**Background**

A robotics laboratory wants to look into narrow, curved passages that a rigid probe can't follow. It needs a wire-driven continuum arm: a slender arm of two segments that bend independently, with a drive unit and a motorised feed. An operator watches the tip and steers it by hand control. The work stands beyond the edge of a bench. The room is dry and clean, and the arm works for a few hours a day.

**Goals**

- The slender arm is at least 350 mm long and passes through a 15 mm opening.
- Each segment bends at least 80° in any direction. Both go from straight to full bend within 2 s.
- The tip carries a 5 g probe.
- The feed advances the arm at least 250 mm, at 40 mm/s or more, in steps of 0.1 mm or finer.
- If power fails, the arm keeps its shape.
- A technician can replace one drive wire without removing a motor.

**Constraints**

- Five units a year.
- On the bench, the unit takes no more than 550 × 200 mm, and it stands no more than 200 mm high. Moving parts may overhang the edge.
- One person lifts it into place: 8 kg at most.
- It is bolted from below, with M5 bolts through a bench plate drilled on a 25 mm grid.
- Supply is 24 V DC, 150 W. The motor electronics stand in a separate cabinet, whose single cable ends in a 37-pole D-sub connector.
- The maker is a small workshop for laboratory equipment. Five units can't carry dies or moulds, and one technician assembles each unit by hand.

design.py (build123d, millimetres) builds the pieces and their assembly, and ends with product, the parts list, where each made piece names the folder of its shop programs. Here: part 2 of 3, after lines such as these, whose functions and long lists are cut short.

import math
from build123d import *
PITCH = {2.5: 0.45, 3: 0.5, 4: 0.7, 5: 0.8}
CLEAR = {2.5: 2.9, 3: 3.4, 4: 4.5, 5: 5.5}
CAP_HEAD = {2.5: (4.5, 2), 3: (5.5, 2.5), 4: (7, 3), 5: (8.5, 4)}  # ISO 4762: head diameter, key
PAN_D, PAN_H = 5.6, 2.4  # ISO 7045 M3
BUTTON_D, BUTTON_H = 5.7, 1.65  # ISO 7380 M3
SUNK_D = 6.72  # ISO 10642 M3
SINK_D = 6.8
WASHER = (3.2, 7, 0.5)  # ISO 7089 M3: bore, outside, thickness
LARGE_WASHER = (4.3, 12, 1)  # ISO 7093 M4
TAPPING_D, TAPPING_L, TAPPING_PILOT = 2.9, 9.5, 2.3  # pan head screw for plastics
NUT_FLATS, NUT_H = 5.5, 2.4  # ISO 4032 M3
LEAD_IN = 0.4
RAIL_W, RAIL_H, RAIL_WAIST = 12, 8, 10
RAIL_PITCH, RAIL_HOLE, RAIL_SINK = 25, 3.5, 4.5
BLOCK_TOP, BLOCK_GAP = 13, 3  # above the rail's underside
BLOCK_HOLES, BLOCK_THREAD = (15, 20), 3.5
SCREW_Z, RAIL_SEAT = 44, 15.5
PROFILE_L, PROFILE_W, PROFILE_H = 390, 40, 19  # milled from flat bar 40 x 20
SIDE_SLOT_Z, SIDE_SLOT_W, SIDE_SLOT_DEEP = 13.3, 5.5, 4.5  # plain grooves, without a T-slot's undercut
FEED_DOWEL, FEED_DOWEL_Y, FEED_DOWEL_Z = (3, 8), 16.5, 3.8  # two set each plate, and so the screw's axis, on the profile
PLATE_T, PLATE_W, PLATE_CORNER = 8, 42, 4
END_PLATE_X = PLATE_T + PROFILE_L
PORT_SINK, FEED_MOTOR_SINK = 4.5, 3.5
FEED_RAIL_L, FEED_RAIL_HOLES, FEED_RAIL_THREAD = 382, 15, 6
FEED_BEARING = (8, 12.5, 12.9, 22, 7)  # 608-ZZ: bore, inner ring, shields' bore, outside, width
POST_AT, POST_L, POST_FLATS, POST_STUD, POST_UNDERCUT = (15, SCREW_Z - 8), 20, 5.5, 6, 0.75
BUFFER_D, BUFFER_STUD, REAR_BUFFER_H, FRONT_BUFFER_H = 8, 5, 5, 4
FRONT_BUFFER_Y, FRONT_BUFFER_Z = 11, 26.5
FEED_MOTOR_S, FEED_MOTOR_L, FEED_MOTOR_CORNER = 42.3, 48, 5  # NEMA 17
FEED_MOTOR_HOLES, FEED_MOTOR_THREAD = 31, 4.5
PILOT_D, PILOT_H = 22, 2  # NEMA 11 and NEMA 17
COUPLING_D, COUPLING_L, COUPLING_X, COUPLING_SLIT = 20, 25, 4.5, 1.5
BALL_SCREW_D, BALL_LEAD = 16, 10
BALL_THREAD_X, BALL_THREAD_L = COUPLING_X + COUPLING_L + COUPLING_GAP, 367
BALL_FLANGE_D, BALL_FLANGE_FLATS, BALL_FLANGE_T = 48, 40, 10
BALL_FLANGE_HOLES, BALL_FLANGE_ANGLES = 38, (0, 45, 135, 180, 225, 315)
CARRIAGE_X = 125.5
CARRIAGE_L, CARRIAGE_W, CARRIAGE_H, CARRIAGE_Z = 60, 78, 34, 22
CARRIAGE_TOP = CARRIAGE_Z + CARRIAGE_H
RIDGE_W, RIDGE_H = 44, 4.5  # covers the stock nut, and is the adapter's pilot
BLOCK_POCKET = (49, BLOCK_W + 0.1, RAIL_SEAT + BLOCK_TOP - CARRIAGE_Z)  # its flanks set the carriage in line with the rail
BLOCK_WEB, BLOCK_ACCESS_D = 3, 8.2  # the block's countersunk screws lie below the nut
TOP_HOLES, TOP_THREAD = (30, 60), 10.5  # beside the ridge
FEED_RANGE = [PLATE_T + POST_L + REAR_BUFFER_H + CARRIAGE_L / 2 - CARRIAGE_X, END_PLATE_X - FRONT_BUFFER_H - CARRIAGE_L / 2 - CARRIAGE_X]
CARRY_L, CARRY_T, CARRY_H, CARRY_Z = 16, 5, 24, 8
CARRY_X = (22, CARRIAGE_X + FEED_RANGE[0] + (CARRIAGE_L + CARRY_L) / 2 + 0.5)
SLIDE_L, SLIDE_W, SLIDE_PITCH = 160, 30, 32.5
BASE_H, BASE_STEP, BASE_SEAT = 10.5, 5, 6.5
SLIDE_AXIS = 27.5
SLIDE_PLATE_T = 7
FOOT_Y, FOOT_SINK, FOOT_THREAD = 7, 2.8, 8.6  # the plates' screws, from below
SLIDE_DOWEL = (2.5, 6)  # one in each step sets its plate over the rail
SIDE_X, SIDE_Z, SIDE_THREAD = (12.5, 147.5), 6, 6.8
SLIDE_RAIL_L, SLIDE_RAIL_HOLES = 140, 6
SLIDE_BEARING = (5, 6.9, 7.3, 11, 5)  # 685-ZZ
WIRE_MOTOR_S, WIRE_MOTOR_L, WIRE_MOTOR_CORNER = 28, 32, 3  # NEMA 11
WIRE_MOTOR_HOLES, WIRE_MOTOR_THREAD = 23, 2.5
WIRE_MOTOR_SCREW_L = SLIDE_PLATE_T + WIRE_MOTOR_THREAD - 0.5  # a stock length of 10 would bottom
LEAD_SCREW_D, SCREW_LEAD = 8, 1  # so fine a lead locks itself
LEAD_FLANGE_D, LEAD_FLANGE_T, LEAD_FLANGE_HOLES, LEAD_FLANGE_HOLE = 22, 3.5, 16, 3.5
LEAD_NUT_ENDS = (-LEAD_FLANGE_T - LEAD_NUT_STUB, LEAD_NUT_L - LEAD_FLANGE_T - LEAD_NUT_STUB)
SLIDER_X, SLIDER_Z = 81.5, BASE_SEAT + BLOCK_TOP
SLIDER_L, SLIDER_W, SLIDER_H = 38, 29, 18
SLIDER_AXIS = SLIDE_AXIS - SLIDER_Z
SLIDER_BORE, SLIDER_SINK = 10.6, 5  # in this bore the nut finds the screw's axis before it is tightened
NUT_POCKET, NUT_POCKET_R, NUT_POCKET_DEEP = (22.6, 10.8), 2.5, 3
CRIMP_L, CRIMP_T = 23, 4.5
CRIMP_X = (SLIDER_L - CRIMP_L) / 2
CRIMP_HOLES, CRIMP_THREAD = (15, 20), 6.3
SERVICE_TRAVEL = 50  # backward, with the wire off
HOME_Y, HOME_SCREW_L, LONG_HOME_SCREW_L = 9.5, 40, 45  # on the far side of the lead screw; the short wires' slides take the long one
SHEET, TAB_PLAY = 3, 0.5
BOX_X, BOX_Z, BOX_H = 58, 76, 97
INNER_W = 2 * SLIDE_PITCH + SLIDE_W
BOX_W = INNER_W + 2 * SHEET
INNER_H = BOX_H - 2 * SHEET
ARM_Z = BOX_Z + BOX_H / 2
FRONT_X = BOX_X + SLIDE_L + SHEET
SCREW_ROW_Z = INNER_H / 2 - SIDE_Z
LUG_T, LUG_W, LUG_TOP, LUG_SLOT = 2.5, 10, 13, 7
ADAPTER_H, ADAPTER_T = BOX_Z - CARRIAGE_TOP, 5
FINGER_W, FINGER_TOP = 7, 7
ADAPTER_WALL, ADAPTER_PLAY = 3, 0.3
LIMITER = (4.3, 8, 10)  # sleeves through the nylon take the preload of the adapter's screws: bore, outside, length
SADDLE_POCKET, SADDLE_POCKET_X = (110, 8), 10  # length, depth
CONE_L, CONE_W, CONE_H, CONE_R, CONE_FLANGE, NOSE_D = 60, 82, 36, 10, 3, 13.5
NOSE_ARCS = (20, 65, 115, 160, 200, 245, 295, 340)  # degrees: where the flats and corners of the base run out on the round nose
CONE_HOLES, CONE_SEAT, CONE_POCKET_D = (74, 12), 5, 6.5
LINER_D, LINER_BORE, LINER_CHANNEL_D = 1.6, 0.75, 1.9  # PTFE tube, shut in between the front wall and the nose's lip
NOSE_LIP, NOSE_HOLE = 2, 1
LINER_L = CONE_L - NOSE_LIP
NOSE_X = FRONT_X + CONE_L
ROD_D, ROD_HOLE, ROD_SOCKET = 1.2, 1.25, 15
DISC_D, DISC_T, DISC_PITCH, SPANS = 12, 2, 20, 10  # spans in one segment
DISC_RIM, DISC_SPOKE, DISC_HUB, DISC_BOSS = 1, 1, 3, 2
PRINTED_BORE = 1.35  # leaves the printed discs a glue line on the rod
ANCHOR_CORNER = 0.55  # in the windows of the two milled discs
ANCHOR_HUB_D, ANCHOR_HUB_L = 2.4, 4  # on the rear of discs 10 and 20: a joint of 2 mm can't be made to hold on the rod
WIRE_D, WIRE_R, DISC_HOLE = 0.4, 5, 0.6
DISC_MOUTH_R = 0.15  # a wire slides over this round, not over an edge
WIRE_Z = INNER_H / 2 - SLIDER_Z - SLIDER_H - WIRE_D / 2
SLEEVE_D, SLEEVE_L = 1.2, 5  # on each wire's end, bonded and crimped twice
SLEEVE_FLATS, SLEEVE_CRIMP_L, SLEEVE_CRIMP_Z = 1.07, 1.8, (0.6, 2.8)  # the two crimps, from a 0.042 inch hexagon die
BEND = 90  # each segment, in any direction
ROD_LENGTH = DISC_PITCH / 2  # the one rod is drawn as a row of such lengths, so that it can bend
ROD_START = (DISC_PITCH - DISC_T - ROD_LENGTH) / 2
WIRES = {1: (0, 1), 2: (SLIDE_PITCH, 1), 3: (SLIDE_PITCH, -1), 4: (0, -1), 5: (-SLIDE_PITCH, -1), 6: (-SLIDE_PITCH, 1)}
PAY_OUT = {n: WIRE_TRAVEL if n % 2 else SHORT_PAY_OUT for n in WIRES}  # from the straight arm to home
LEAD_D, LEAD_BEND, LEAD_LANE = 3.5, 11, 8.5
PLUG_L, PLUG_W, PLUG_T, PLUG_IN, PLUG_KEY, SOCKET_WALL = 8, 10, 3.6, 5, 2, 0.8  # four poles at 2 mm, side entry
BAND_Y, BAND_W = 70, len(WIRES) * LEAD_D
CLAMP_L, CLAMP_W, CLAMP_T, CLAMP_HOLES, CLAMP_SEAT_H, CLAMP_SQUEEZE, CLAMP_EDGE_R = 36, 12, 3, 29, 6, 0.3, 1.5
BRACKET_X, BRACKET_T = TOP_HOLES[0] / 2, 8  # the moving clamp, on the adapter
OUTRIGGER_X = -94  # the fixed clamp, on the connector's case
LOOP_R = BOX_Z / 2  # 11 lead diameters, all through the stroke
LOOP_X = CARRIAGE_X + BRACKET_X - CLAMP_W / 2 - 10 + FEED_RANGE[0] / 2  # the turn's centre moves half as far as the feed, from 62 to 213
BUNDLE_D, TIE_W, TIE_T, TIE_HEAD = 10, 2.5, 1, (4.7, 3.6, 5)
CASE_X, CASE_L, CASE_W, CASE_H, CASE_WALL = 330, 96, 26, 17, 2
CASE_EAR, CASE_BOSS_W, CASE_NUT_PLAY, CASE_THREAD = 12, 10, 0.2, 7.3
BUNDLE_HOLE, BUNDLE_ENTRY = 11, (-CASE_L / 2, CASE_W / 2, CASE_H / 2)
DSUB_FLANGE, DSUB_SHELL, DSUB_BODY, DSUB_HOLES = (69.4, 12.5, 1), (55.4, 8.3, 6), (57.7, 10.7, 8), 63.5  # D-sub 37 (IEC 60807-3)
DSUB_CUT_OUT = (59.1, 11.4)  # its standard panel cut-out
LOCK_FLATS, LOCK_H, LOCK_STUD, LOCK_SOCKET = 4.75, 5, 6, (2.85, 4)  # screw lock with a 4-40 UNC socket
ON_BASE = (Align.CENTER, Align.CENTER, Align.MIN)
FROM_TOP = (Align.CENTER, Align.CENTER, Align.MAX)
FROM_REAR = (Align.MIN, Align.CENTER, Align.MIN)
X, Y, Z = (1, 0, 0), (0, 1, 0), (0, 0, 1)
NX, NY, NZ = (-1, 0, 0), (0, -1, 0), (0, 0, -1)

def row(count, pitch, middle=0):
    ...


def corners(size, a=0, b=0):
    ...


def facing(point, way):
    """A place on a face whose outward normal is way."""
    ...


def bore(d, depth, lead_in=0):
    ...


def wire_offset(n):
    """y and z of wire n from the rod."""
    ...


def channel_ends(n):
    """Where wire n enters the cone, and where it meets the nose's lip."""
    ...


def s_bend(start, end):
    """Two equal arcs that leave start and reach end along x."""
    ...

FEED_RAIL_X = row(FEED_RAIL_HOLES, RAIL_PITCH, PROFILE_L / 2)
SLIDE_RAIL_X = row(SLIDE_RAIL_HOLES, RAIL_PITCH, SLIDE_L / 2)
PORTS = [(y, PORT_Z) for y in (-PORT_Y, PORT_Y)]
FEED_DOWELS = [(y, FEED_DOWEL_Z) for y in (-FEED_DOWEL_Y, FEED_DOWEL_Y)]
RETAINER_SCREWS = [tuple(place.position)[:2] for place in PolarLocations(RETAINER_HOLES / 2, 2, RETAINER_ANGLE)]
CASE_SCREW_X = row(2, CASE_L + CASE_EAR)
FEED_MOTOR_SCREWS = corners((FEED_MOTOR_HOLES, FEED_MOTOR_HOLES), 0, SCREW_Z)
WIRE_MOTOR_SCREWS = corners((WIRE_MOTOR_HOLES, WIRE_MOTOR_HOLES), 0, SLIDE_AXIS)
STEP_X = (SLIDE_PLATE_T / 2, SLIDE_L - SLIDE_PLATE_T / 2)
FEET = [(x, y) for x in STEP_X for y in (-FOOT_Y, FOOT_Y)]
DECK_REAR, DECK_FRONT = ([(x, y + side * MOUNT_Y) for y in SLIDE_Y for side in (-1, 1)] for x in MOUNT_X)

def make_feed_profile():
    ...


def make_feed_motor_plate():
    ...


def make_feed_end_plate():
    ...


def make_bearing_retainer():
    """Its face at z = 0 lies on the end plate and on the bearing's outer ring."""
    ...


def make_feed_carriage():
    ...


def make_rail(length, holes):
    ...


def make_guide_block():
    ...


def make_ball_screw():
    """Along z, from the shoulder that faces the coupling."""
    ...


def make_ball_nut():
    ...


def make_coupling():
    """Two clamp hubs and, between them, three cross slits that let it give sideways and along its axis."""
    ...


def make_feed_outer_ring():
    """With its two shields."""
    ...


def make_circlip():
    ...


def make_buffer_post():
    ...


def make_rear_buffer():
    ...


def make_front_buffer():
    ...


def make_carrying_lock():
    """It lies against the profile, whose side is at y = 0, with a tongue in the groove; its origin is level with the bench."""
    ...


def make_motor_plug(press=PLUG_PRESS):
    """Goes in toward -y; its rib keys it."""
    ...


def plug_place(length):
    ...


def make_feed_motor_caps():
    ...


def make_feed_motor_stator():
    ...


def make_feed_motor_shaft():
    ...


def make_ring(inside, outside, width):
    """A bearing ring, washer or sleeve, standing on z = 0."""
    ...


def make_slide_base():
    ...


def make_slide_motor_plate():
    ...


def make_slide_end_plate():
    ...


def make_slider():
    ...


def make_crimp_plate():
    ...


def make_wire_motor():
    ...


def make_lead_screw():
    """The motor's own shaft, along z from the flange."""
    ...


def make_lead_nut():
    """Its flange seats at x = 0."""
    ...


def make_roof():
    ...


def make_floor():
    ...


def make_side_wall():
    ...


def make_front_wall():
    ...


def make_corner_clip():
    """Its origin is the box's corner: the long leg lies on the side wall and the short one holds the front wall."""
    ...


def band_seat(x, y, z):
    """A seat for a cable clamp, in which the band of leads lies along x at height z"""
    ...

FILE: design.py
def make_adapter():
    """Its origin is the middle of the carriage's top."""
    lugs = [BOX_X + x - CARRIAGE_X for x in SIDE_X]
    rear, front, eaves = lugs[0] - LUG_W / 2, FRONT_X - CARRIAGE_X, ADAPTER_H - ADAPTER_T
    with BuildPart() as adapter:
        with BuildSketch(Plane.XZ):
            Polygon((-CARRIAGE_L / 2, 0), (CARRIAGE_L / 2, 0), (front, eaves), (front, ADAPTER_H), (rear, ADAPTER_H), (rear, eaves), align=None)
        extrude(amount=CARRIAGE_W / 2, both=True)
        for side in (-1, 1):  # a deep pocket along each side and a shallow one between them, open to the top
            with BuildSketch(Plane.XZ.offset(side * (RIDGE_W + CARRIAGE_W) / 4)):
                Polygon((-CARRIAGE_L / 2, ADAPTER_WALL), (CARRIAGE_L / 2, ADAPTER_WALL), (lugs[1] - LUG_W / 2, eaves), (lugs[1] - LUG_W / 2, ADAPTER_H),
                        (lugs[0] + LUG_W / 2, ADAPTER_H), (lugs[0] + LUG_W / 2, eaves), align=None)
            extrude(amount=(CARRIAGE_W - RIDGE_W) / 4 - ADAPTER_WALL, both=True, mode=Mode.SUBTRACT)
        with Locations((SADDLE_POCKET_X, 0, ADAPTER_H)):
            Box(SADDLE_POCKET[0], RIDGE_W, SADDLE_POCKET[1], align=FROM_TOP, mode=Mode.SUBTRACT)
        with Locations(*[(x, 0, 0) for x in row(2, TOP_HOLES[0])]):  # two cross ribs take the screws
            Box(LARGE_WASHER[1] + 2 * ADAPTER_WALL, CARRIAGE_W, ADAPTER_H, align=ON_BASE)
        with Locations((rear, 0, 0)):  # the groove that sits on the carriage's ridge, deeper over the nut's flange
            Box(front - rear, RIDGE_W + ADAPTER_PLAY, RIDGE_H + 0.5, align=FROM_REAR, mode=Mode.SUBTRACT)
            Box(BALL_FLANGE_T + 1 - CARRIAGE_L / 2 - rear, RIDGE_W + ADAPTER_PLAY, SCREW_Z + BALL_FLANGE_FLATS / 2 + 1 - CARRIAGE_TOP,
                align=FROM_REAR, mode=Mode.SUBTRACT)
        with Locations(*[(x, y, ADAPTER_H) for x, y in corners(TOP_HOLES)]):
            bore(LARGE_WASHER[1] + 1, ADAPTER_H - LIMITER[2])
            bore(LIMITER[1] + ADAPTER_PLAY, ADAPTER_H)
        with Locations((BRACKET_X, CARRIAGE_W / 2, ADAPTER_H)):  # the bracket of the moving cable clamp
            Box(CLAMP_W, BAND_Y + (CLAMP_L - CARRIAGE_W) / 2, BRACKET_T, align=(Align.CENTER, Align.MIN, Align.MAX))
        band_seat(BRACKET_X, BAND_Y, ADAPTER_H)
        with Locations(*[(x, 0, eaves) for x in lugs]):
            Box(LUG_W, BOX_W, ADAPTER_T, align=ON_BASE)
        with Locations(*[(x, y, eaves) for x in lugs for y in row(2, BOX_W + LUG_T)]):
            Box(LUG_W, LUG_T, ADAPTER_T + LUG_TOP, align=ON_BASE)
        with Locations(*[(front, y, eaves) for y in row(3, (CARRIAGE_W - FINGER_W) / 2)]):
            Box(LUG_T, FINGER_W, ADAPTER_T + FINGER_TOP, align=FROM_REAR)
        tops = adapter.edges().filter_by(Axis.X).group_by(Axis.Z)[-1]
        chamfer([edge for edge in tops if abs(edge.center().Y) < (BOX_W + LUG_T) / 2], 2 * LEAD_IN)
        with BuildSketch(Plane.XZ):
            with Locations(*[(x, ADAPTER_H + SHEET + SIDE_Z - (LUG_SLOT - CLEAR[3]) / 2) for x in lugs]):
                SlotOverall(LUG_SLOT, CLEAR[3], rotation=90)
        extrude(amount=BOX_W, both=True, mode=Mode.SUBTRACT)
    return adapter.part


# ================================================================ arm
def make_cone():
    ways = {n: s_bend(*channel_ends(n)) for n in WIRES}
    with BuildLine(Plane.YZ.offset(CONE_L)) as nose:
        for start, end in zip(NOSE_ARCS, NOSE_ARCS[1:] + NOSE_ARCS[:1]):
            CenterArc((0, 0), NOSE_D / 2, start, (end - start) % 360)
    with BuildPart() as cone:
        with BuildSketch(Plane.YZ):
            RectangleRounded(CONE_W, CONE_H, CONE_R)
        extrude(amount=CONE_FLANGE)
        add(Solid.make_loft([cone.faces().sort_by(Axis.X)[-1].outer_wire(), Wire(nose.line.edges())], ruled=True))
        with Locations(*[facing((CONE_SEAT, y, z), X) for y, z in corners(CONE_HOLES)]):
            bore(CLEAR[3], CONE_SEAT)
            Cylinder(CONE_POCKET_D / 2, CONE_L, align=ON_BASE, mode=Mode.SUBTRACT)
        with Locations(facing((CONE_L, 0, 0), X)):
            bore(ROD_HOLE, ROD_SOCKET)
        for n in WIRES:  # the wires leave parallel to the rod
            start, end = channel_ends(n)
            with BuildSketch(Plane(origin=start, z_dir=X)):
                Circle(LINER_CHANNEL_D / 2)
            sweep(path=ways[n], mode=Mode.SUBTRACT)
            with Locations(facing(end + Vector(NOSE_LIP, 0, 0), X)):
                bore(NOSE_HOLE, NOSE_LIP)
    return cone.part


def make_liner(n):
    """The tube as it lies in wire n's channel: it starts at the origin and swings toward +y."""
    start, end = channel_ends(n)
    way = s_bend(Vector(), Vector(LINER_L, math.hypot(end.Y - start.Y, end.Z - start.Z), 0))
    with BuildPart() as liner:
        with BuildSketch(Plane.YZ):
            Circle(LINER_D / 2)
            Circle(LINER_BORE / 2, mode=Mode.SUBTRACT)
        sweep(path=way)
    return liner.part


def liner_place(n):
    start, end = channel_ends(n)
    return Pos(start) * Rot(math.degrees(math.atan2(end.Z - start.Z, end.Y - start.Y)), 0, 0)


def disc_windows(corner=0):
    with BuildSketch() as windows:
        Circle(DISC_D / 2 - DISC_RIM)
        Circle(DISC_HUB / 2, mode=Mode.SUBTRACT)
        with PolarLocations(WIRE_R / 2, len(WIRES)):
            Rectangle(WIRE_R, DISC_SPOKE, mode=Mode.SUBTRACT)
        with PolarLocations(WIRE_R, len(WIRES)):
            Circle(DISC_BOSS / 2 - 0.02, mode=Mode.SUBTRACT)
    if not corner:
        return windows.sketch
    return Sketch([Face(face.outer_wire().offset_2d(-corner).offset_2d(corner)) for face in windows.faces()])


def spoked_wheel(corner=0):
    windows = disc_windows(corner)
    with BuildPart() as wheel:
        Cylinder(DISC_D / 2, DISC_T, align=ON_BASE)
        extrude(windows, amount=DISC_T, dir=Z, mode=Mode.SUBTRACT)
        with PolarLocations(WIRE_R, len(WIRES)):
            Hole(DISC_HOLE / 2)
    return wheel.part


def make_disc():
    wheel = spoked_wheel()
    with BuildPart() as disc:
        add(wheel)
        fillet([edge for edge in disc.edges().filter_by(GeomType.CIRCLE) if math.isclose(edge.radius, DISC_HOLE / 2)], DISC_MOUTH_R)
        Hole(PRINTED_BORE / 2)
    return disc.part


def make_anchor_disc():
    """Discs 10 and 20 pass the wires' whole pull and moment into the rod, so they are metal, and their hub is bonded and then crimped on it.
    A full S-bend, 124 N mm and 59 N, puts 17 MPa of edge pressure and 2.6 MPa of shear on that 6 mm joint"""
    wheel = spoked_wheel(ANCHOR_CORNER)
    with BuildPart() as disc:
        add(wheel)
        Cylinder(ANCHOR_HUB_D / 2, ANCHOR_HUB_L, align=FROM_TOP)
        Hole(ROD_HOLE / 2)
    return disc.part


def make_wire_sleeve():
    """Thick-walled capillary, as crimped: its bore is closed on the wire. The end at z = 0 stays round and bears on the anchor disc"""
    with BuildPart() as sleeve:
        Cylinder(SLEEVE_D / 2, SLEEVE_L, align=ON_BASE)
        with BuildSketch(*[Plane.XY.offset(z) for z in SLEEVE_CRIMP_Z]):
            Circle(SLEEVE_D)
            RegularPolygon(SLEEVE_FLATS / 2, 6, major_radius=False, mode=Mode.SUBTRACT)
        extrude(amount=SLEEVE_CRIMP_L, mode=Mode.SUBTRACT)
        Hole(WIRE_D / 2)
    return sleeve.part


def make_rod(length):
    with BuildPart() as rod:
        Cylinder(ROD_D / 2, length, align=ON_BASE)
    return rod.part


# ================================================================ connector on the far side of the profile
def make_connector_case():
    """Open toward the profile, which lies at y = 0; its origin is level with the bench."""
    inside, band = (CASE_L - 2 * CASE_WALL, CASE_W - CASE_WALL, CASE_H - 2 * CASE_WALL), BAND_Y - PROFILE_W / 2
    with BuildPart() as case:
        Box(CASE_L, CASE_W, CASE_H, align=(Align.CENTER, Align.MIN, Align.MIN))
        fillet(case.edges().filter_by(Axis.Z).group_by(Axis.Y)[-1], CASE_WALL)
        Box(CASE_L + 2 * CASE_EAR, SHEET, CASE_H, align=(Align.CENTER, Align.MIN, Align.MIN))
        with Locations((0, 0, CASE_H / 2)):
            Box(*inside, align=(Align.CENTER, Align.MIN, Align.CENTER), mode=Mode.SUBTRACT)
        with BuildSketch(Plane.XZ.offset(CASE_WALL - CASE_W)):  # forks that keep the nuts from turning, open toward the connector
            with Locations(*[(x, CASE_H / 2) for x in row(2, DSUB_HOLES + CASE_BOSS_W - NUT_FLATS / 2)]):
                Rectangle(CASE_BOSS_W, inside[2])
            with Locations(*[(x, CASE_H / 2) for x in row(2, DSUB_HOLES)]):
                RegularPolygon((NUT_FLATS + CASE_NUT_PLAY) / 2, 6, major_radius=False, rotation=30, mode=Mode.SUBTRACT)
        extrude(amount=NUT_H)
        with BuildSketch(Plane.XZ.offset(-CASE_W)):  # the screws' holes are slots from the cut-out, which leaves no thin web
            with Locations((0, CASE_H / 2)):
                Rectangle(*DSUB_CUT_OUT)
                SlotCenterToCenter(DSUB_HOLES, CLEAR[3])
        extrude(amount=CASE_WALL, mode=Mode.SUBTRACT)
        with Locations(*[(x, 0, SIDE_SLOT_Z) for x in CASE_SCREW_X]):  # tongues that set it in the profile's groove
            Box(CASE_EAR, SIDE_SLOT_DEEP - 0.5, SIDE_SLOT_W - ADAPTER_PLAY, align=(Align.CENTER, Align.MAX, Align.CENTER))
        with Locations(*[facing((x, SHEET, SIDE_SLOT_Z), Y) for x in CASE_SCREW_X]):
            bore(CLEAR[3], SHEET + SIDE_SLOT_DEEP)
        with BuildSketch():  # the outrigger of the fixed cable clamp lies on the bench
            Polygon((-CASE_L / 2 - CASE_EAR, 0), (CASE_WALL - CASE_L / 2, 0), (CASE_WALL - CASE_L / 2, CASE_W), (OUTRIGGER_X + CLAMP_W / 2, band + CLAMP_L / 2),
                    (OUTRIGGER_X - CLAMP_W / 2, band + CLAMP_L / 2), (OUTRIGGER_X - CLAMP_W / 2, band - CLAMP_L / 2), align=None)
        extrude(amount=CASE_WALL)
        band_seat(OUTRIGGER_X, band, CASE_WALL)
        with Locations(facing(BUNDLE_ENTRY, NX)):
            bore(BUNDLE_HOLE, CASE_WALL, LEAD_IN)
    return case.part


def make_dsub():
    """Its flange's rear face lies at z = 0; the pins point to +z."""
    with BuildPart() as plug:
        with BuildSketch():
            RectangleRounded(*DSUB_FLANGE[:2], 1)
        extrude(amount=DSUB_FLANGE[2])
        with BuildSketch(Plane.XY.offset(DSUB_FLANGE[2])) as shell:
            Trapezoid(DSUB_SHELL[0] + 1.5, DSUB_SHELL[1] + 0.8, 80)
            fillet(shell.vertices(), 2.5)
            offset(amount=-0.4, mode=Mode.SUBTRACT)
            with Locations((0, -1.42)):
                with GridLocations(2.77, 0, 19, 1):
                    Circle(0.5)
            with Locations((0, 1.42)):
                with GridLocations(2.77, 0, 18, 1):
                    Circle(0.5)
        extrude(amount=DSUB_SHELL[2])
        Box(*DSUB_BODY, align=FROM_TOP)
        with Locations(*[(x, 0, DSUB_FLANGE[2]) for x in row(2, DSUB_HOLES)]):
            Hole(3.1 / 2)
    return plug.part


def make_screw_lock():
    """Holds the connector in its case, and takes the screw of the cabinet cable's hood."""
    with BuildPart() as lock:
        with BuildSketch():
            RegularPolygon(LOCK_FLATS / 2, 6, major_radius=False, rotation=30)
        extrude(amount=LOCK_H)
        shank(3, LOCK_STUD)
        with Locations((0, 0, LOCK_H)):
            bore(*LOCK_SOCKET)
    return lock.part


def make_cable_tie():
    """Drawn tight round the bundle, which runs along x; its head, toward -y, takes a pull on the leads against the case's wall."""
    with BuildPart() as tie:
        with BuildSketch(Plane.YZ):
            Circle(BUNDLE_D / 2 + TIE_T)
            Circle(BUNDLE_D / 2, mode=Mode.SUBTRACT)
        extrude(amount=TIE_W / 2, both=True)
        with Locations((0, -BUNDLE_D / 2 - TIE_T / 2, 0)):
            Box(*TIE_HEAD, align=(Align.CENTER, Align.MAX, Align.CENTER))
    return tie.part


def make_cable_clamp():
    """It sits on its seat at z = 0; its rounded tongue squeezes the band of leads, which runs along x."""
    with BuildPart() as clamp:
        Box(CLAMP_W, BAND_W, CLAMP_SEAT_H - LEAD_D + CLAMP_SQUEEZE, align=FROM_TOP)
        fillet(clamp.edges().filter_by(Axis.Y).group_by(Axis.Z)[0], CLAMP_EDGE_R)
        Box(CLAMP_W, CLAMP_L, CLAMP_T, align=ON_BASE)
        with Locations(*[(0, y, CLAMP_T) for y in row(2, CLAMP_HOLES)]):
            bore(CLEAR[3], CLAMP_T)
    return clamp.part


# ================================================================ standard screws: the head bears at z = 0
def shank(d, length):
    with Locations((0, 0, 0.12 * d - length)):
        Cylinder(d / 2, length - 0.12 * d, align=ON_BASE)
        Cone(0.38 * d, d / 2, 0.12 * d, align=FROM_TOP)


def key_socket(key, top, depth):
    with BuildSketch(Plane.XY.offset(top)) as socket:
        RegularPolygon(key / 2, 6, major_radius=False)
    extrude(socket.sketch, amount=-depth, mode=Mode.SUBTRACT)


def make_cap_screw(d, length):
    head, key = CAP_HEAD[d]
    with BuildPart() as screw:
        Cylinder(head / 2, d, align=ON_BASE)
        chamfer(screw.edges().group_by(Axis.Z)[-1], d / 10)
        shank(d, length)
        key_socket(key, d, 0.55 * d)
    return screw.part


def make_pan_screw(length, d=3):
    with BuildPart() as screw:
        Cylinder(PAN_D / 2, PAN_H, align=ON_BASE)
        fillet(screw.edges().group_by(Axis.Z)[-1], 1.3)
        shank(d, length)
        with BuildSketch(Plane.XY.offset(PAN_H)):
            Rectangle(3, 0.7)
            Rectangle(0.7, 3)
        extrude(amount=-1.4, mode=Mode.SUBTRACT)
    return screw.part


def make_sunk_screw(length):
    with BuildPart() as screw:
        Cone(3 / 2, SUNK_D / 2, (SUNK_D - 3) / 2, align=FROM_TOP)
        shank(3, length)
        key_socket(2, 0, 1.3)
    return screw.part


def make_button_screw(length):
    with BuildPart() as screw:
        Cylinder(BUTTON_D / 2, BUTTON_H, align=ON_BASE)
        fillet(screw.edges().group_by(Axis.Z)[-1], 1.3)
        shank(3, length)
        key_socket(2, BUTTON_H, 1.1)
    return screw.part


def make_dowel(d, length):
    with BuildPart() as dowel:
        Cylinder(d / 2, length, align=ON_BASE)
        chamfer(dowel.edges().filter_by(GeomType.CIRCLE), d / 10)
    return dowel.part


def make_nut():
    with BuildPart() as nut:
        with BuildSketch():
            RegularPolygon(NUT_FLATS / 2, 6, major_radius=False)
            Circle(3 / 2, mode=Mode.SUBTRACT)
        extrude(amount=NUT_H)
    return nut.part


# ================================================================ assembly
if __name__ == "__main__":
    ALONG_X = Rot(0, 90, 0)
    on_screw = Pos(0, 0, SCREW_Z)
    on_carriage = Pos(CARRIAGE_X, 0, CARRIAGE_Z)
    on_arm = Pos(NOSE_X, 0, ARM_Z)
    on_cone = Pos(FRONT_X, 0, ARM_Z)
    on_case = Pos(CASE_X, PROFILE_W / 2, 0)
    on_slider = Pos(SLIDER_X, 0, SLIDER_Z)
    on_lead_nut = on_slider * Pos(NUT_POCKET_DEEP - SLIDER_L / 2, 0, SLIDER_AXIS)
    turned = {tier: Rot(90 + 90 * tier, 0, 0) for tier in (-1, 1)}  # the upper tier hangs upside down
    slides = [Pos(BOX_X, y, ARM_Z + tier * INNER_H / 2) * turned[tier] for y, tier in WIRES.values()]
    motors = [Pos(BOX_X, y, ARM_Z + tier * (INNER_H / 2 - SLIDE_AXIS)) for y, tier in WIRES.values()]
    homes = {n: m * facing((SLIDER_X + SLIDER_L / 2 + PAY_OUT[n] + 3, HOME_Y, 0), NX) for n, m in zip(WIRES, motors)}
    roof_place = Pos(BOX_X, 0, ARM_Z + INNER_H / 2)
    floor_place = Pos(BOX_X, 0, ARM_Z - INNER_H / 2) * Rot(180, 0, 0)
    clamps = [Pos(CARRIAGE_X + BRACKET_X, BAND_Y, BOX_Z + CLAMP_SEAT_H), Pos(CASE_X + OUTRIGGER_X, BAND_Y, CASE_WALL + CLAMP_SEAT_H)]  # moving, fixed
    on_adapter = [Pos(CARRIAGE_X + x, y, CARRIAGE_TOP) for x, y in corners(TOP_HOLES)]
    on_lugs = [facing((BOX_X + x, side * (BOX_W / 2 + LUG_T), ARM_Z - SCREW_ROW_Z), (0, side, 0)) for side in (-1, 1) for x in SIDE_X]
    on_clips = [facing((BOX_X + SIDE_X[1], side * (BOX_W / 2 + LUG_T), ARM_Z + SCREW_ROW_Z), (0, side, 0)) for side in (-1, 1)]
    disc_x = [k * DISC_PITCH - DISC_T for k in range(1, 2 * SPANS + 1)]  # rear faces, from the nose
    rod_x = [ROD_START + k * ROD_LENGTH for k in range(4 * SPANS)]
    last_disc = {n: SPANS * (1 + n % 2) for n in WIRES}
    sunk = (SINK_D - SUNK_D) / 2

    m25x10, m3x8, m3x16, m4x12, m4x20, m5x20 = (make_cap_screw(*size) for size in ((2.5, 10), (3, 8), (3, 16), (4, 12), (4, 20), (5, 20)))
    pan8, pan12, pan14, tapping = make_pan_screw(8), make_pan_screw(12), make_pan_screw(14), make_pan_screw(TAPPING_L, TAPPING_D)
    sunk6, sunk8, sunk10, home_screw = make_sunk_screw(6), make_sunk_screw(8), make_sunk_screw(10), make_cap_screw(3, HOME_SCREW_L)
    washer, large_washer, limiter = make_ring(*WASHER), make_ring(*LARGE_WASHER), make_ring(*LIMITER)
    feed_dowel, slide_dowel, front_buffer = make_dowel(*FEED_DOWEL), make_dowel(*SLIDE_DOWEL), make_front_buffer()
    slide_base, slide_motor_plate, slide_end_plate = make_slide_base(), make_slide_motor_plate(), make_slide_end_plate()
    slide_rail, guide_block = make_rail(SLIDE_RAIL_L, SLIDE_RAIL_HOLES), make_guide_block()
    slider, crimp_plate, button8 = make_slider(), make_crimp_plate(), make_button_screw(8)
    wire_motor, lead_screw, lead_nut, motor_plug = make_wire_motor(), make_lead_screw(), make_lead_nut(), make_motor_plug()
    motor_screw, long_home_screw = make_cap_screw(2.5, WIRE_MOTOR_SCREW_L), make_cap_screw(3, LONG_HOME_SCREW_L)
    slide_inner, slide_outer = make_ring(*SLIDE_BEARING[:2], SLIDE_BEARING[4]), make_ring(*SLIDE_BEARING[2:])

    side_wall, corner_clip, disc, rod = make_side_wall(), make_corner_clip(), make_disc(), make_rod(ROD_LENGTH)
    anchor_disc, middle_liner, outer_liner, screw_lock = make_anchor_disc(), make_liner(1), make_liner(2), make_screw_lock()
    sleeve, cable_clamp, nut = make_wire_sleeve(), make_cable_clamp(), make_nut()
    feed_bearing_place = Pos(END_PLATE_X, 0, SCREW_Z) * Plane.YZ.location
    slide_bearing_place = Pos(SLIDE_L - SLIDE_PLATE_T, 0, SLIDE_AXIS) * ALONG_X

    assembly = Compound(children=[
        Pos(PLATE_T, 0, 0) * make_feed_profile(),  # Feed profile-1
        Pos(PLATE_T + PROFILE_L / 2, 0, RAIL_SEAT) * make_rail(FEED_RAIL_L, FEED_RAIL_HOLES),  # Feed rail-1
        *[Pos(PLATE_T + x, 0, RAIL_SEAT + RAIL_H - RAIL_SINK) * m3x8 for x in FEED_RAIL_X],  # Feed rail screw
        Pos(CARRIAGE_X, 0, RAIL_SEAT) * guide_block,  # Feed guide block-1
        on_carriage * make_feed_carriage(),  # Feed carriage-1
        *[on_carriage * Pos(x, y, BLOCK_POCKET[2] + BLOCK_WEB - sunk) * sunk6 for x, y in corners(BLOCK_HOLES)],  # Carriage screw
        Pos(BALL_THREAD_X, 0, SCREW_Z) * ALONG_X * make_ball_screw(),  # Ball screw-1
        Pos(CARRIAGE_X - CARRIAGE_L / 2, 0, SCREW_Z) * make_ball_nut(),  # Ball nut-1
        *[facing((CARRIAGE_X - CARRIAGE_L / 2, y, SCREW_Z), NX) * m5x20 for y in row(2, BALL_FLANGE_HOLES)],  # Ball nut screw
        Pos(END_PLATE_X, 0, 0) * make_feed_end_plate(),  # Feed end plate-1
        feed_bearing_place * make_ring(*FEED_BEARING[:2], FEED_BEARING[4]),  # Feed bearing inner ring-1
        feed_bearing_place * make_feed_outer_ring(),  # Feed bearing outer ring-1
        feed_bearing_place * make_bearing_retainer(),  # Bearing retainer-1
        *[feed_bearing_place * facing((x, y, sunk - SHEET), NZ) * sunk8 for x, y in RETAINER_SCREWS],  # Retainer screw
        feed_bearing_place * Pos(0, 0, FEED_BEARING[4]) * make_circlip(),  # Circlip-1
        *[Pos(END_PLATE_X, y, FRONT_BUFFER_Z) * ALONG_X * front_buffer for y in (-FRONT_BUFFER_Y, FRONT_BUFFER_Y)],  # Front buffer
        Pos(COUPLING_X, 0, SCREW_Z) * make_coupling(),  # Coupling-1
        Pos(0, 0, 0) * make_feed_motor_plate(),  # Feed motor plate-1
        *[facing((x, y, z), way) * m4x12 for x, way in ((END_PLATE_X + PLATE_T - PORT_SINK, X), (PORT_SINK, NX)) for y, z in PORTS],  # Profile screw
        *[Pos(x - FEED_DOWEL[1] / 2, y, z) * ALONG_X * feed_dowel for x in (END_PLATE_X, PLATE_T) for y, z in FEED_DOWELS],  # Feed dowel
        Pos(PLATE_T, *POST_AT) * ALONG_X * make_buffer_post(),  # Buffer post-1
        Pos(PLATE_T + POST_L, *POST_AT) * ALONG_X * make_rear_buffer(),  # Rear buffer-1
        Pos(CARRY_X[0], -PROFILE_W / 2, 0) * make_carrying_lock(),  # Carrying lock-1
        facing((CARRY_X[0], -PROFILE_W / 2 - CARRY_T, SIDE_SLOT_Z), NY) * m3x16,  # Carrying screw-1
        on_screw * make_feed_motor_caps(),  # Feed motor caps-1
        on_screw * make_feed_motor_stator(),  # Feed motor stator-1
        on_screw * make_feed_motor_shaft(),  # Feed motor shaft-1
        on_screw * plug_place(FEED_MOTOR_L) * motor_plug,  # Feed motor plug-1
        *[facing((PLATE_T - FEED_MOTOR_SINK, y, z), X) * m3x8 for y, z in FEED_MOTOR_SCREWS],  # Feed motor screw
        Pos(CARRIAGE_X, 0, CARRIAGE_TOP) * make_adapter(),  # Adapter-1
        *[place * limiter for place in on_adapter],  # Adapter sleeve
        *[place * Pos(0, 0, LIMITER[2]) * large_washer for place in on_adapter],  # Adapter washer
        *[place * Pos(0, 0, LIMITER[2] + LARGE_WASHER[2]) * m4x20 for place in on_adapter],  # Adapter screw

        *[s * slide_base for s in slides],  # Slide base
        *[s * Pos(SLIDE_L / 2, 0, BASE_SEAT) * slide_rail for s in slides],  # Slide rail
        *[s * Pos(x, 0, BASE_SEAT + RAIL_H - RAIL_SINK) * m3x8 for s in slides for x in SLIDE_RAIL_X],  # Slide rail screw
        *[s * Pos(SLIDER_X, 0, BASE_SEAT) * guide_block for s in slides],  # Slide guide block
        *[s * on_slider * slider for s in slides],  # Slider
        *[s * on_slider * Pos(x, y, SLIDER_H - SLIDER_SINK) * m3x16 for s in slides for x, y in corners(BLOCK_HOLES)],  # Slider screw
        *[s * on_lead_nut * lead_nut for s in slides],  # Lead nut
        *[s * on_lead_nut * facing((-LEAD_FLANGE_T, y, 0), NX) * button8 for s in slides for y in row(2, LEAD_FLANGE_HOLES)],  # Lead nut screw
        *[s * on_slider * Pos(CRIMP_X, 0, SLIDER_H) * crimp_plate for s in slides],  # Crimp plate
        *[s * on_slider * Pos(x, y, SLIDER_H + CRIMP_T - sunk) * sunk10 for s in slides for x, y in corners(CRIMP_HOLES, CRIMP_X)],  # Crimp screw
        *[s * slide_motor_plate for s in slides],  # Slide motor plate
        *[m * wire_motor for m in motors],  # Wire motor
        *[m * ALONG_X * lead_screw for m in motors],  # Lead screw
        *[m * plug_place(WIRE_MOTOR_L) * motor_plug for m in motors],  # Wire motor plug
        *[s * facing((SLIDE_PLATE_T, y, z), X) * motor_screw for s in slides for y, z in WIRE_MOTOR_SCREWS],  # Wire motor screw
        *[s * Pos(SLIDE_L - SLIDE_PLATE_T, 0, 0) * slide_end_plate for s in slides],  # Slide end plate
        *[s * slide_bearing_place * slide_inner for s in slides],  # Slide bearing inner ring
        *[s * slide_bearing_place * slide_outer for s in slides],  # Slide bearing outer ring
        *[s * facing((x, y, FOOT_SINK), NZ) * m25x10 for s in slides for x, y in FEET],  # Slide plate screw
        *[s * Pos(x, 0, BASE_STEP - SLIDE_DOWEL[1] / 2) * slide_dowel for s in slides for x in STEP_X],  # Slide dowel
        *[homes[n] * home_screw for n in WIRES if n % 2],  # Home screw
        *[homes[n] * long_home_screw for n in WIRES if not n % 2],  # Long home screw
        *[m * facing((SLIDE_L - SLIDE_PLATE_T, HOME_Y, 0), NX) * nut for m in motors],  # Home lock nut

        floor_place * make_floor(),  # Floor-1
        *[floor_place * Pos(x, y, SHEET - sunk) * sunk10 for x, y in DECK_REAR + DECK_FRONT],  # Floor screw
        roof_place * make_roof(),  # Roof-1
        *[roof_place * Pos(x, y, SHEET - sunk) * sunk10 for x, y in DECK_FRONT],  # Roof screw
        *[Pos(BOX_X, side * INNER_W / 2, ARM_Z) * Rot(-90 * side, 0, 0) * side_wall for side in (-1, 1)],  # Side wall
        Plane.YZ.location * Pos(0, ARM_Z, FRONT_X - SHEET) * make_front_wall(),  # Front wall-1
        *[Pos(FRONT_X, side * BOX_W / 2, ARM_Z + SCREW_ROW_Z) * turned[side] * corner_clip for side in (-1, 1)],  # Corner clip
        *[place * Pos(0, 0, WASHER[2]) * pan12 for place in on_clips],  # Clip screw
        *[place * Pos(0, 0, WASHER[2]) * pan12 for place in on_lugs],  # Lug screw
        *[place * washer for place in on_lugs + on_clips],  # Wall washer

        on_cone * make_cone(),  # Cone-1
        *[on_cone * liner_place(n) * middle_liner for n in WIRES if not WIRES[n][0]],  # Middle liner
        *[on_cone * liner_place(n) * outer_liner for n in WIRES if WIRES[n][0]],  # Outer liner
        *[facing((FRONT_X + CONE_SEAT, y, z), X) * pan8 for y, z in corners(CONE_HOLES, 0, ARM_Z)],  # Cone screw
        on_arm * Pos(-ROD_SOCKET, 0, 0) * ALONG_X * make_rod(ROD_SOCKET + ROD_START),  # Backbone root-1
        *[on_arm * Pos(x, 0, 0) * ALONG_X * rod for x in rod_x[:-1]],  # Backbone
        on_arm * Pos(rod_x[-1], 0, 0) * ALONG_X * make_rod(ROD_LENGTH - ROD_START),  # Backbone tip-1
        *[on_arm * Pos(x, 0, 0) * ALONG_X * disc for x in disc_x[:SPANS - 1]],  # Inner disc
        on_arm * Pos(disc_x[SPANS - 1], 0, 0) * ALONG_X * anchor_disc,  # Inner anchor disc-1
        *[on_arm * Pos(x, 0, 0) * ALONG_X * disc for x in disc_x[SPANS:-1]],  # Outer disc
        on_arm * Pos(disc_x[-1], 0, 0) * ALONG_X * anchor_disc,  # Outer anchor disc-1
        *[on_arm * Pos(last_disc[n] * DISC_PITCH, *wire_offset(n)) * ALONG_X * sleeve for n in WIRES],  # Wire sleeve

        *[place * cable_clamp for place in clamps],  # Cable clamp
        *[place * Pos(0, y, CLAMP_T) * tapping for place in clamps for y in row(2, CLAMP_HOLES)],  # Clamp screw
        on_case * make_connector_case(),  # Connector case-1
        *[on_case * facing((x, SHEET, SIDE_SLOT_Z), Y) * pan14 for x in CASE_SCREW_X],  # Case screw
        on_case * Pos(0, CASE_W, CASE_H / 2) * Rot(-90, 0, 0) * make_dsub(),  # Base connector-1
        *[on_case * facing((x, CASE_W + DSUB_FLANGE[2], CASE_H / 2), Y) * screw_lock for x in row(2, DSUB_HOLES)],  # Screw lock
        *[on_case * Pos(x, CASE_W - CASE_WALL, CASE_H / 2) * Rot(90, 0, 30) * nut for x in row(2, DSUB_HOLES)],  # Connector nut
        on_case * Pos(BUNDLE_ENTRY) * Pos(CASE_WALL + TIE_HEAD[0] / 2, 0, 0) * make_cable_tie(),  # Cable tie-1
    ])

    # ------------------------------------------------------------ pieces
    def copy(name, *numbers):
        return [f"{name}-{k}" for k in numbers]

    def copies(name, count, group=1):
        """The copies of a piece that has count of them to each group (to each slide, say)."""
        return copy(name, *range((group - 1) * count + 1, group * count + 1))

    def made(folder, material, finish):
        return {"folder": folder, "material": material, "finish": finish}

    def bought(name, material, finish, grams=None, **more):
        return {"bought": name, "material": material, "finish": finish, **({"grams": grams} if grams else {}), **more}

    def threads(d, ends, male=False, pitch=None):
        return [{"male": male, "d": d, "pitch": pitch or PITCH[d], "from": a, "to": b} for a, b in ends]

    def flange_threads(d, holes, depth):
        return threads(d, [((0, y, z), (-depth, y, z)) for y, z in corners((holes, holes))])

    ALUMINIUM, STAINLESS = "aluminium 6061-T6", "stainless steel 304"
    FEED_MOTOR = "NEMA stepper motor 17, 42 x 48, D shaft 5 x 20, 0.55 N m, 2 A"
    WIRE_MOTOR = "lead screw stepper motor 11 x 32, 0.06 N m, 0.67 A, bearings for 100 N of thrust, screw 8 x 1, 158 long, greased PTFE-acetal nut"
    BALL_SCREW = "ball screw and nut 16 x 10, thread 367 long, 10.8 kN"
    FEED_GUIDE = "profile rail and carriage miniature 12, standard, 382 long, 2.84 kN"
    SLIDE_GUIDE = "profile rail and carriage miniature 12, standard, 140 long, 2.84 kN"
    BLOCK_THREADS = threads(3, [((x, y, BLOCK_TOP), (x, y, BLOCK_TOP - BLOCK_THREAD)) for x, y in corners(BLOCK_HOLES)])
    POST_THREADS = threads(3, [((0, 0, -POST_UNDERCUT), (0, 0, -POST_STUD))], True) + threads(3, [((0, 0, POST_L), (0, 0, POST_L - POST_STUD))])
    PLUG = bought("keyed motor plug, 4 poles at 2 mm, 2 A", "PA6", "white plastic", 0.4)
    BACKBONE = bought("superelastic nickel-titanium rod 1.2 x 415", "nickel-titanium", "dark grey steel", flexible=True)
    LINER = bought("PTFE tube 1.6 x 0.75, cut to length", "PTFE", "white plastic", flexible=True)
    SCREWS = {
        "ISO4762 M2.5x10": ["Slide plate screw"],
        "ISO4762 M3x8": ["Feed rail screw", "Feed motor screw", "Slide rail screw"],
        "ISO4762 M3x16": ["Slider screw", "Carrying screw"],
        "ISO4762 M3x40": ["Home screw"],
        "ISO4762 M3x45": ["Long home screw"],
        "ISO4762 M4x12": ["Profile screw"],
        "ISO4762 M4x20": ["Adapter screw"],
        "ISO4762 M5x20": ["Ball nut screw"],
        "ISO10642 M3x6": ["Carriage screw"],
        "ISO10642 M3x8": ["Retainer screw"],
        "ISO10642 M3x10": ["Crimp screw", "Floor screw", "Roof screw"],
        "ISO7045 M3x8": ["Cone screw"],
        "ISO7045 M3x12": ["Clip screw", "Lug screw"],
        "ISO7045 M3x14": ["Case screw"],
        "ISO7380 M3x8": ["Lead nut screw"],
        "TAPPING 2.9x9.5": ["Clamp screw"],
        "ISO4032 M3": ["Connector nut", "Home lock nut"],
        "ISO7089 M3": ["Wall washer"],
        "ISO2338 2.5x6": ["Slide dowel"],
        "ISO2338 3x8": ["Feed dowel"],
        "BEARING 608": ["Feed bearing inner ring", "Feed bearing outer ring"],
        "BEARING 685": ["Slide bearing inner ring", "Slide bearing outer ring"],
    }
    pieces = {
        "Feed profile": made("feed_profile", ALUMINIUM, "#ececea anodised aluminium"),
        "Feed motor plate": made("feed_motor_plate", ALUMINIUM, "#55535a anodised aluminium"),
        "Feed end plate": made("feed_end_plate", ALUMINIUM, "#55535a anodised aluminium"),
        "Feed carriage": made("feed_carriage", ALUMINIUM, "#707072 anodised aluminium"),
        "Bearing retainer": made("bearing_retainer", STAINLESS, "blackened steel"),
        "Carrying lock": made("carrying_lock", ALUMINIUM, "#55535a anodised aluminium"),
        "Adapter": made("adapter", "PA12", "white plastic"),
        "Slide base": made("slide_base", ALUMINIUM, "#f0f0f0 anodised aluminium"),
        "Slide motor plate": made("slide_motor_plate", ALUMINIUM, "#f0f0f0 anodised aluminium"),
        "Slide end plate": made("slide_end_plate", ALUMINIUM, "#f0f0f0 anodised aluminium"),
        "Slider": made("slider", ALUMINIUM, "#58585a anodised aluminium"),
        "Crimp plate": made("crimp_plate", ALUMINIUM, "#d0cdd4 anodised aluminium"),
        "Floor": made("floor", STAINLESS, "blackened steel"),
        "Roof": made("roof", STAINLESS, "blackened steel"),
        "Side wall": made("side_wall", STAINLESS, "blackened steel"),
        "Front wall": made("front_wall", STAINLESS, "blackened steel"),
        "Corner clip": made("corner_clip", "PA12", "black plastic"),
        "Cone": made("cone", "resin", "white plastic"),
        "Inner disc": made("disc", "resin", "#1428d2 plastic"),
        "Outer disc": made("disc", "resin", "white plastic"),
        "Inner anchor disc": made("anchor_disc", ALUMINIUM, "#1428d2 anodised aluminium"),
        "Outer anchor disc": made("anchor_disc", ALUMINIUM, "#f0f0f0 anodised aluminium"),
        "Connector case": made("connector_case", "PA12", "white plastic"),
        "Cable clamp": made("cable_clamp", "PA12", "white plastic"),
        "Feed rail": bought(FEED_GUIDE, "bearing steel", "#e8e8e8 ground steel", 248),
        "Feed guide block": bought(FEED_GUIDE, "bearing steel", "ground steel", 34, threads=BLOCK_THREADS),
        "Ball screw": bought(BALL_SCREW, "bearing steel", "#dcd3c9 bright steel", 480),
        "Ball nut": bought(BALL_SCREW, "bearing steel", "grey steel", 241),
        "Coupling": bought("flexible slit coupling 20 x 25, clamp hubs 5 and 8, 1 N m, 0.15 radial, 0.3 axial", "aluminium", "#f0f0f0 anodised aluminium", 17),
        "Circlip": bought("shaft circlip DIN 471 8 x 0.8, groove 7.6 x 0.9", "spring steel", "bright steel", 0.24, flexible=True),
        "Buffer post": bought("male-female hexagon standoff M3 x 20 + 6, 5.5 across flats, brass", "brass", "brass", 4.45, threads=POST_THREADS),
        "Rear buffer": bought("rubber stop buffer 8 x 5 on a steel stud M3 x 5", "rubber", "black rubber", 0.8,
                              threads=threads(3, [((0, 0, 0), (0, 0, -BUFFER_STUD))], True)),
        "Front buffer": {"bought": "FOOT 8x4", "finish": "black rubber"},
        "Adapter sleeve": bought("aluminium round spacer M4 x 10, plain, outside 8", "aluminium", "aluminium", 0.97),
        "Adapter washer": bought("large or penny washer ISO7093 M4, 12 x 1, zinc steel", "mild steel", "zinc steel", 0.77),
        "Feed motor caps": bought(FEED_MOTOR, "die-cast aluminium", "#4c4c4e paint", 55, threads=flange_threads(3, FEED_MOTOR_HOLES, FEED_MOTOR_THREAD)),
        "Feed motor stator": bought(FEED_MOTOR, "laminated steel", "#565658 paint", 310),
        "Feed motor shaft": bought(FEED_MOTOR, "stainless steel 303", "ground steel", 3.5),
        "Feed motor plug": PLUG,
        "Slide rail": bought(SLIDE_GUIDE, "bearing steel", "#e8e8e8 ground steel", 91),
        "Slide guide block": bought(SLIDE_GUIDE, "bearing steel", "#b5aca2 ground steel", 34, threads=BLOCK_THREADS),
        "Wire motor": bought(WIRE_MOTOR, "laminated steel", "black paint", 106, threads=flange_threads(2.5, WIRE_MOTOR_HOLES, WIRE_MOTOR_THREAD)),
        "Lead screw": bought(WIRE_MOTOR, STAINLESS, "#bdbdbb rolled steel", 55,
                             threads=threads(LEAD_SCREW_D, [((0, 0, PILOT_H), (0, 0, SLIDE_L - SLIDE_PLATE_T - 1))], True, SCREW_LEAD)),
        "Lead nut": bought(WIRE_MOTOR, "acetal (POM)", "black plastic", 1.2, threads=threads(LEAD_SCREW_D, [[(x, 0, 0) for x in LEAD_NUT_ENDS]], pitch=SCREW_LEAD)),
        "Wire motor plug": PLUG,
        "Wire motor screw": bought("socket cap screw M2.5, ground to 9 long", "alloy steel", "bright steel",
                                   threads=threads(2.5, [((0, 0, 0), (0, 0, -WIRE_MOTOR_SCREW_L))], True)),
        "Backbone root": BACKBONE,
        "Backbone": BACKBONE,
        "Backbone tip": BACKBONE,
        "Middle liner": LINER,
        "Outer liner": LINER,
        "Wire sleeve": bought("crimp sleeve 1.2 x 5, annealed, bore 0.45 for 0.4 wire", STAINLESS, "stainless steel"),
        "Cable tie": bought("cable tie 2.5 x 100, nylon, 80 N", "PA6", "black plastic", 0.3, flexible=True),
        "Screw lock": bought("D-sub screw lock, M3 x 6 stud, 4-40 UNC socket", "brass", "nickel", 0.9, threads=threads(3, [((0, 0, 0), (0, 0, -LOCK_STUD))], True)),
        "Base connector": bought("D-sub 37 panel plug with solder cups, 5 A a pin", "mild steel", "zinc steel", 16),
        **{name: {"bought": size, "finish": "bright steel"} for size, names in SCREWS.items() for name in names},
    }

    # ------------------------------------------------------------ bodies and joints
    discs = [c for part in ("Inner", "Outer") for c in copies(f"{part} disc", SPANS - 1) + [f"{part} anchor disc-1"]]
    liners = copies("Middle liner", 2) + copies("Outer liner", 4)
    rods = copies("Backbone", len(rod_x) - 1) + ["Backbone tip-1"]
    home_stops = {n: f"{'Home screw' if n % 2 else 'Long home screw'}-{(n + 1) // 2}" for n in WIRES}
    SLIDE_FIXED = {"Slide base": 1, "Slide rail": 1, "Slide rail screw": SLIDE_RAIL_HOLES, "Slide motor plate": 1, "Wire motor": 1, "Wire motor plug": 1,
                   "Wire motor screw": 4, "Slide end plate": 1, "Slide bearing outer ring": 1, "Slide plate screw": 4, "Slide dowel": 2,
                   "Home lock nut": 1}
    SLIDE_MOVING = {"Slide guide block": 1, "Slider": 1, "Slider screw": 4, "Lead nut": 1, "Lead nut screw": 2, "Crimp plate": 1, "Crimp screw": 4}
    CARRIED = {"Feed guide block": 1, "Feed carriage": 1, "Carriage screw": 4, "Ball nut": 1, "Ball nut screw": 2, "Adapter": 1, "Adapter screw": 4,
               "Adapter sleeve": 4, "Adapter washer": 4, "Floor": 1, "Floor screw": 12, "Roof": 1, "Roof screw": 6, "Side wall": 2, "Front wall": 1,
               "Corner clip": 2, "Clip screw": 2, "Lug screw": 4, "Wall washer": 6, "Cone": 1, "Cone screw": 4, "Backbone root": 1,
               "Cable clamp": 1, "Clamp screw": 2}

    def listed(counts, group=1):
        return [c for name, count in counts.items() for c in copies(name, count, group)]

    bodies = {
        "stage": ["Feed profile-1"],
        "drive box": listed(CARRIED) + liners + [c for n in WIRES for c in listed(SLIDE_FIXED, n) + [home_stops[n]]],
        "feed screw": ["Ball screw-1", "Coupling-1", "Feed motor shaft-1", "Feed bearing inner ring-1", "Circlip-1"],
    }
    joints = [
        {"name": "feed", "type": "slide", "on": "stage", "moves": "drive box", "at": [CARRIAGE_X, 0, RAIL_SEAT + RAIL_H], "axis": X, "range": FEED_RANGE},
        {"name": "feed screw", "type": "hinge", "on": "stage", "moves": "feed screw", "at": [0, 0, SCREW_Z], "axis": X},
    ]
    couples = [{"follows": "feed screw", "drive": "feed", "ratio": -360 / BALL_LEAD, "between": ["Ball screw-1", "Ball nut-1"], "unit": True}]
    # "glue" is retaining compound in the bearings' inner rings, epoxy on the rod, and the buffers' own adhesive.
    # A plug is held by its friction lock, not by a press fit
    joins = [
        ["Coupling-1", "Ball screw-1", "clamp"], ["Coupling-1", "Feed motor shaft-1", "clamp"],
        ["Feed bearing inner ring-1", "Ball screw-1", "glue"], ["Circlip-1", "Ball screw-1", "snap"],
        ["Feed motor plug-1", "Feed motor caps-1", "press"], ["Backbone root-1", "Cone-1", "glue"],
        *[[c, "Feed profile-1", "press"] for c in copies("Feed dowel", 4)], *[[c, "Feed end plate-1", "glue"] for c in copies("Front buffer", 2)],
    ]
    stops = [{"joint": "feed", "at": FEED_RANGE[0], "between": ["Ball nut-1", "Rear buffer-1"]},
             {"joint": "feed", "at": FEED_RANGE[1], "between": ["Feed carriage-1", "Front buffer-1"]}]

    # Each segment bends as a circular arc: its ten spans turn alike, by a tenth of the bend each, so that 9 degrees
    # at "segment 1 pitch" are 90 degrees at disc 10. Pitch and yaw together give any bend direction from 0 to 360 degrees.
    # The controller keeps their sum, as a vector, within 90 degrees, and bends far down only once the nose is past the end plate.
    # The arm has no hinges, and it is the rod's even stiffness, not a wire, that makes the spans follow each other
    for k, disc_copy in enumerate(discs):
        segment, span = k // SPANS + 1, k % SPANS + 1
        before = f"disc {k}" if k else "drive box"
        bodies[f"span {k + 1}"] = [rods[2 * k]]
        bodies[f"disc {k + 1}"] = [disc_copy, rods[2 * k + 1]] + [f"Wire sleeve-{n}" for n in WIRES if last_disc[n] == k + 1]
        joins += [[disc_copy, rods[2 * k + 1], how] for how in (("glue", "crimp") if span == SPANS else ("glue",))]
        for j, (way, axis, on, moves) in enumerate((("pitch", NY, before, f"span {k + 1}"), ("yaw", Z, f"span {k + 1}", f"disc {k + 1}"))):
            axis_name = f"segment {segment} {way}"
            name = axis_name if span == 1 else f"{axis_name} span {span}"
            joints.append({"name": name, "type": "hinge", "on": on, "moves": moves, "at": [NOSE_X + rod_x[2 * k + j], 0, ARM_Z], "axis": axis,
                           "range": [-BEND / SPANS, BEND / SPANS], "flexes": rods[2 * k + j]})
            if span > 1:
                couples.append({"follows": name, "drive": axis_name, "ratio": 1, "cable": True})

    # A wire at y, z from the rod draws its slider by -(z x pitch + y x yaw), in radians, of every segment that it crosses:
    # 7.9 mm at most for the short wires and 15.7 mm for the long ones. A couple has one driver, so each slider is coupled here
    # to the axis that moves it most, and the controller adds the other terms
    wire_axis = {n: f"segment {last_disc[n] // SPANS} {'yaw' if WIRES[n][0] else 'pitch'}" for n in WIRES}
    wire_arm = {n: wire_offset(n)[0 if WIRES[n][0] else 1] for n in WIRES}
    for n, slide, motor in zip(WIRES, slides, motors):
        bodies[f"slider {n}"] = listed(SLIDE_MOVING, n)
        bodies[f"lead screw {n}"] = [f"Lead screw-{n}", f"Slide bearing inner ring-{n}"]
        joints += [
            {"name": f"wire {n}", "type": "slide", "on": "drive box", "moves": f"slider {n}", "at": (slide * on_slider).position, "axis": X,
             "range": [-SERVICE_TRAVEL, PAY_OUT[n]]},
            {"name": f"lead screw {n}", "type": "hinge", "on": "drive box", "moves": f"lead screw {n}", "at": motor.position, "axis": X},
        ]
        couples += [
            {"follows": f"wire {n}", "drive": wire_axis[n], "ratio": -wire_arm[n] * math.radians(SPANS), "cable": True},
            {"follows": f"lead screw {n}", "drive": f"wire {n}", "ratio": -360 / SCREW_LEAD, "between": [f"Lead screw-{n}", f"Lead nut-{n}"], "unit": True},
        ]
        joins += [
            [f"Slide bearing inner ring-{n}", f"Lead screw-{n}", "glue"], [f"Wire motor plug-{n}", f"Wire motor-{n}", "press"],
            *[[c, f"Slide base-{n}", "press"] for c in copies("Slide dowel", 2, n)],
        ]
        stops.append({"joint": f"wire {n}", "at": PAY_OUT[n], "between": [f"Slider-{n}", home_stops[n]]})

    # ------------------------------------------------------------ drives: rated at half the holding torque, peak at all of it
    FEED_PUSH = 2 * math.pi * 550 * 0.9 / BALL_LEAD / 3  # N, from 550 N mm at 90% efficiency, with the driver set to a third of the motor's current
    WIRE_PULL = 2 * math.pi * 60 * 0.25 / SCREW_LEAD  # N, from 60 N mm at 25% efficiency (the greased plastic nut's friction is 0.1); it locks itself
    LINER_SHARE, SEGMENT_SHARE = 0.86, 0.67  # of a wire's pull that friction leaves: in the cone, and in each fully bent segment
    FEED_SPEED, WIRE_SPEED = 50, 10  # mm a second
    drives = [{"joint": "feed", "by": ["Feed motor stator-1", "Feed motor shaft-1"], "rated": round(FEED_PUSH / 2), "peak": round(FEED_PUSH), "speed": FEED_SPEED}]
    # Wires only pull. One of a segment's two side wires yaws it at a time, so each is listed with half its torque;
    # the middle wire pitches it one way, and the two side wires together pitch it the other way, as strongly
    for n in WIRES:
        segment = last_disc[n] // SPANS
        pull = WIRE_PULL * LINER_SHARE * SEGMENT_SHARE ** segment / (2 if WIRES[n][0] else 1)
        peak = pull * abs(wire_arm[n]) * SPANS / 1000
        other = wire_axis[n].replace("2", "1") if segment == 2 else "segment 1 pitch"
        drives.append({"joint": wire_axis[n], "by": [f"Wire motor-{n}", f"Lead screw-{n}"], "rated": round(peak / 2, 2), "peak": round(peak, 2),
                       "speed": round(math.degrees(WIRE_SPEED / abs(wire_arm[n])) / SPANS, 1), **({"with": other} if other != wire_axis[n] else {})})

    # ------------------------------------------------------------ wires and leads
    def drive_wire(n):
        y, z = WIRES[n][0], ARM_Z + WIRES[n][1] * WIRE_Z
        grip = BOX_X + SLIDER_X + CRIMP_X
        dy, dz = wire_offset(n)
        way = [[f"slider {n}", [x, y, z], X] for x in row(2, CRIMP_L, grip)] + [["drive box", [FRONT_X - SHEET, y, z], X]]
        bend = s_bend(*channel_ends(n))
        way += [["drive box", bend @ t + Vector(FRONT_X, 0, ARM_Z), bend % t] for t in (0, 0.25, 0.5, 0.75, 1)] + [["drive box", [NOSE_X, dy, ARM_Z + dz], X]]
        for k, x in enumerate(disc_x[:last_disc[n]], 1):
            way += [[f"span {k}", [NOSE_X + x + (DISC_T - DISC_PITCH) / 2, dy, ARM_Z + dz], X], [f"disc {k}", [NOSE_X + x + DISC_T / 2, dy, ARM_Z + dz], X]]
        way.append([f"disc {k}", [NOSE_X + x + DISC_T + SLEEVE_L, dy, ARM_Z + dz], X])
        return {"d": WIRE_D, "finish": "dark grey titanium", "through": way}

    cups_y = PROFILE_W / 2 + CASE_W - DSUB_BODY[2] - LEAD_D / 2  # the leads end on the connector's solder cups

    BUNDLE_PLACES = (2, 3, 0, 6, 4, 5)  # of the six leads, as they lie in the band; place 1 is the feed motor's

    def in_bundle(k):
        """Six places lie round the middle one."""
        return [LEAD_D * f(math.radians(60 * k)) if k else 0 for f in (math.cos, math.sin)]

    def into_case(a, b):
        entry = (on_case * Pos(BUNDLE_ENTRY)).position + Vector(0, -b, -a)
        return [["stage", entry + Vector(dx, 0, 0), X] for dx in (-4, 10)] + [["stage", [entry.X + 45 + 4 * b, cups_y, entry.Z], X]]

    def wire_motor_lead(n):
        start = (motors[n - 1] * plug_place(WIRE_MOTOR_L) * Pos(0, PLUG_L, 0)).position
        lane = start.Z + LEAD_LANE * {-SLIDE_PITCH: 1, 0: -1, SLIDE_PITCH: 0}[WIRES[n][0]]
        y = row(len(WIRES), LEAD_D, BAND_Y)[n - 1]
        moving, fixed = (Vector(place.position.X, y, place.position.Z - CLAMP_SEAT_H + LEAD_D / 2) for place in clamps)
        half, bend, turn = Vector(CLAMP_W / 2, 0, 0), Vector(0, 0, LEAD_BEND), Vector(LOOP_X, y, moving.Z - LOOP_R)
        way = [(start, Y)]
        if lane != start.Z:  # past the plugs of the motors beside it
            way += [([start.X, start.Y + 2 * LEAD_BEND, lane], Y), ([start.X, y - LEAD_BEND, lane], Y)]
        way += [([start.X + LEAD_BEND, y, lane], X)]
        way += [(moving + half + bend * 2, X), (moving + half + bend + Vector(LEAD_BEND, 0, 0), NZ)]  # back into the moving clamp
        way += [(moving + half, NX), (moving - half, NX), (turn + Vector(0, 0, LOOP_R), NX)]
        bench = [(turn - Vector(LOOP_R, 0, 0), NZ), (turn - Vector(0, 0, LOOP_R), X), ([LOOP_X + FEED_RANGE[1] / 2, y, LEAD_D / 2], X)]
        bench += [(fixed - half, X), (fixed + half, X)]
        through = [["drive box", *point] for point in way] + [["stage", *point] for point in bench] + into_case(*in_bundle(BUNDLE_PLACES[n - 1]))
        return {"d": LEAD_D, "finish": "black rubber", "through": through}
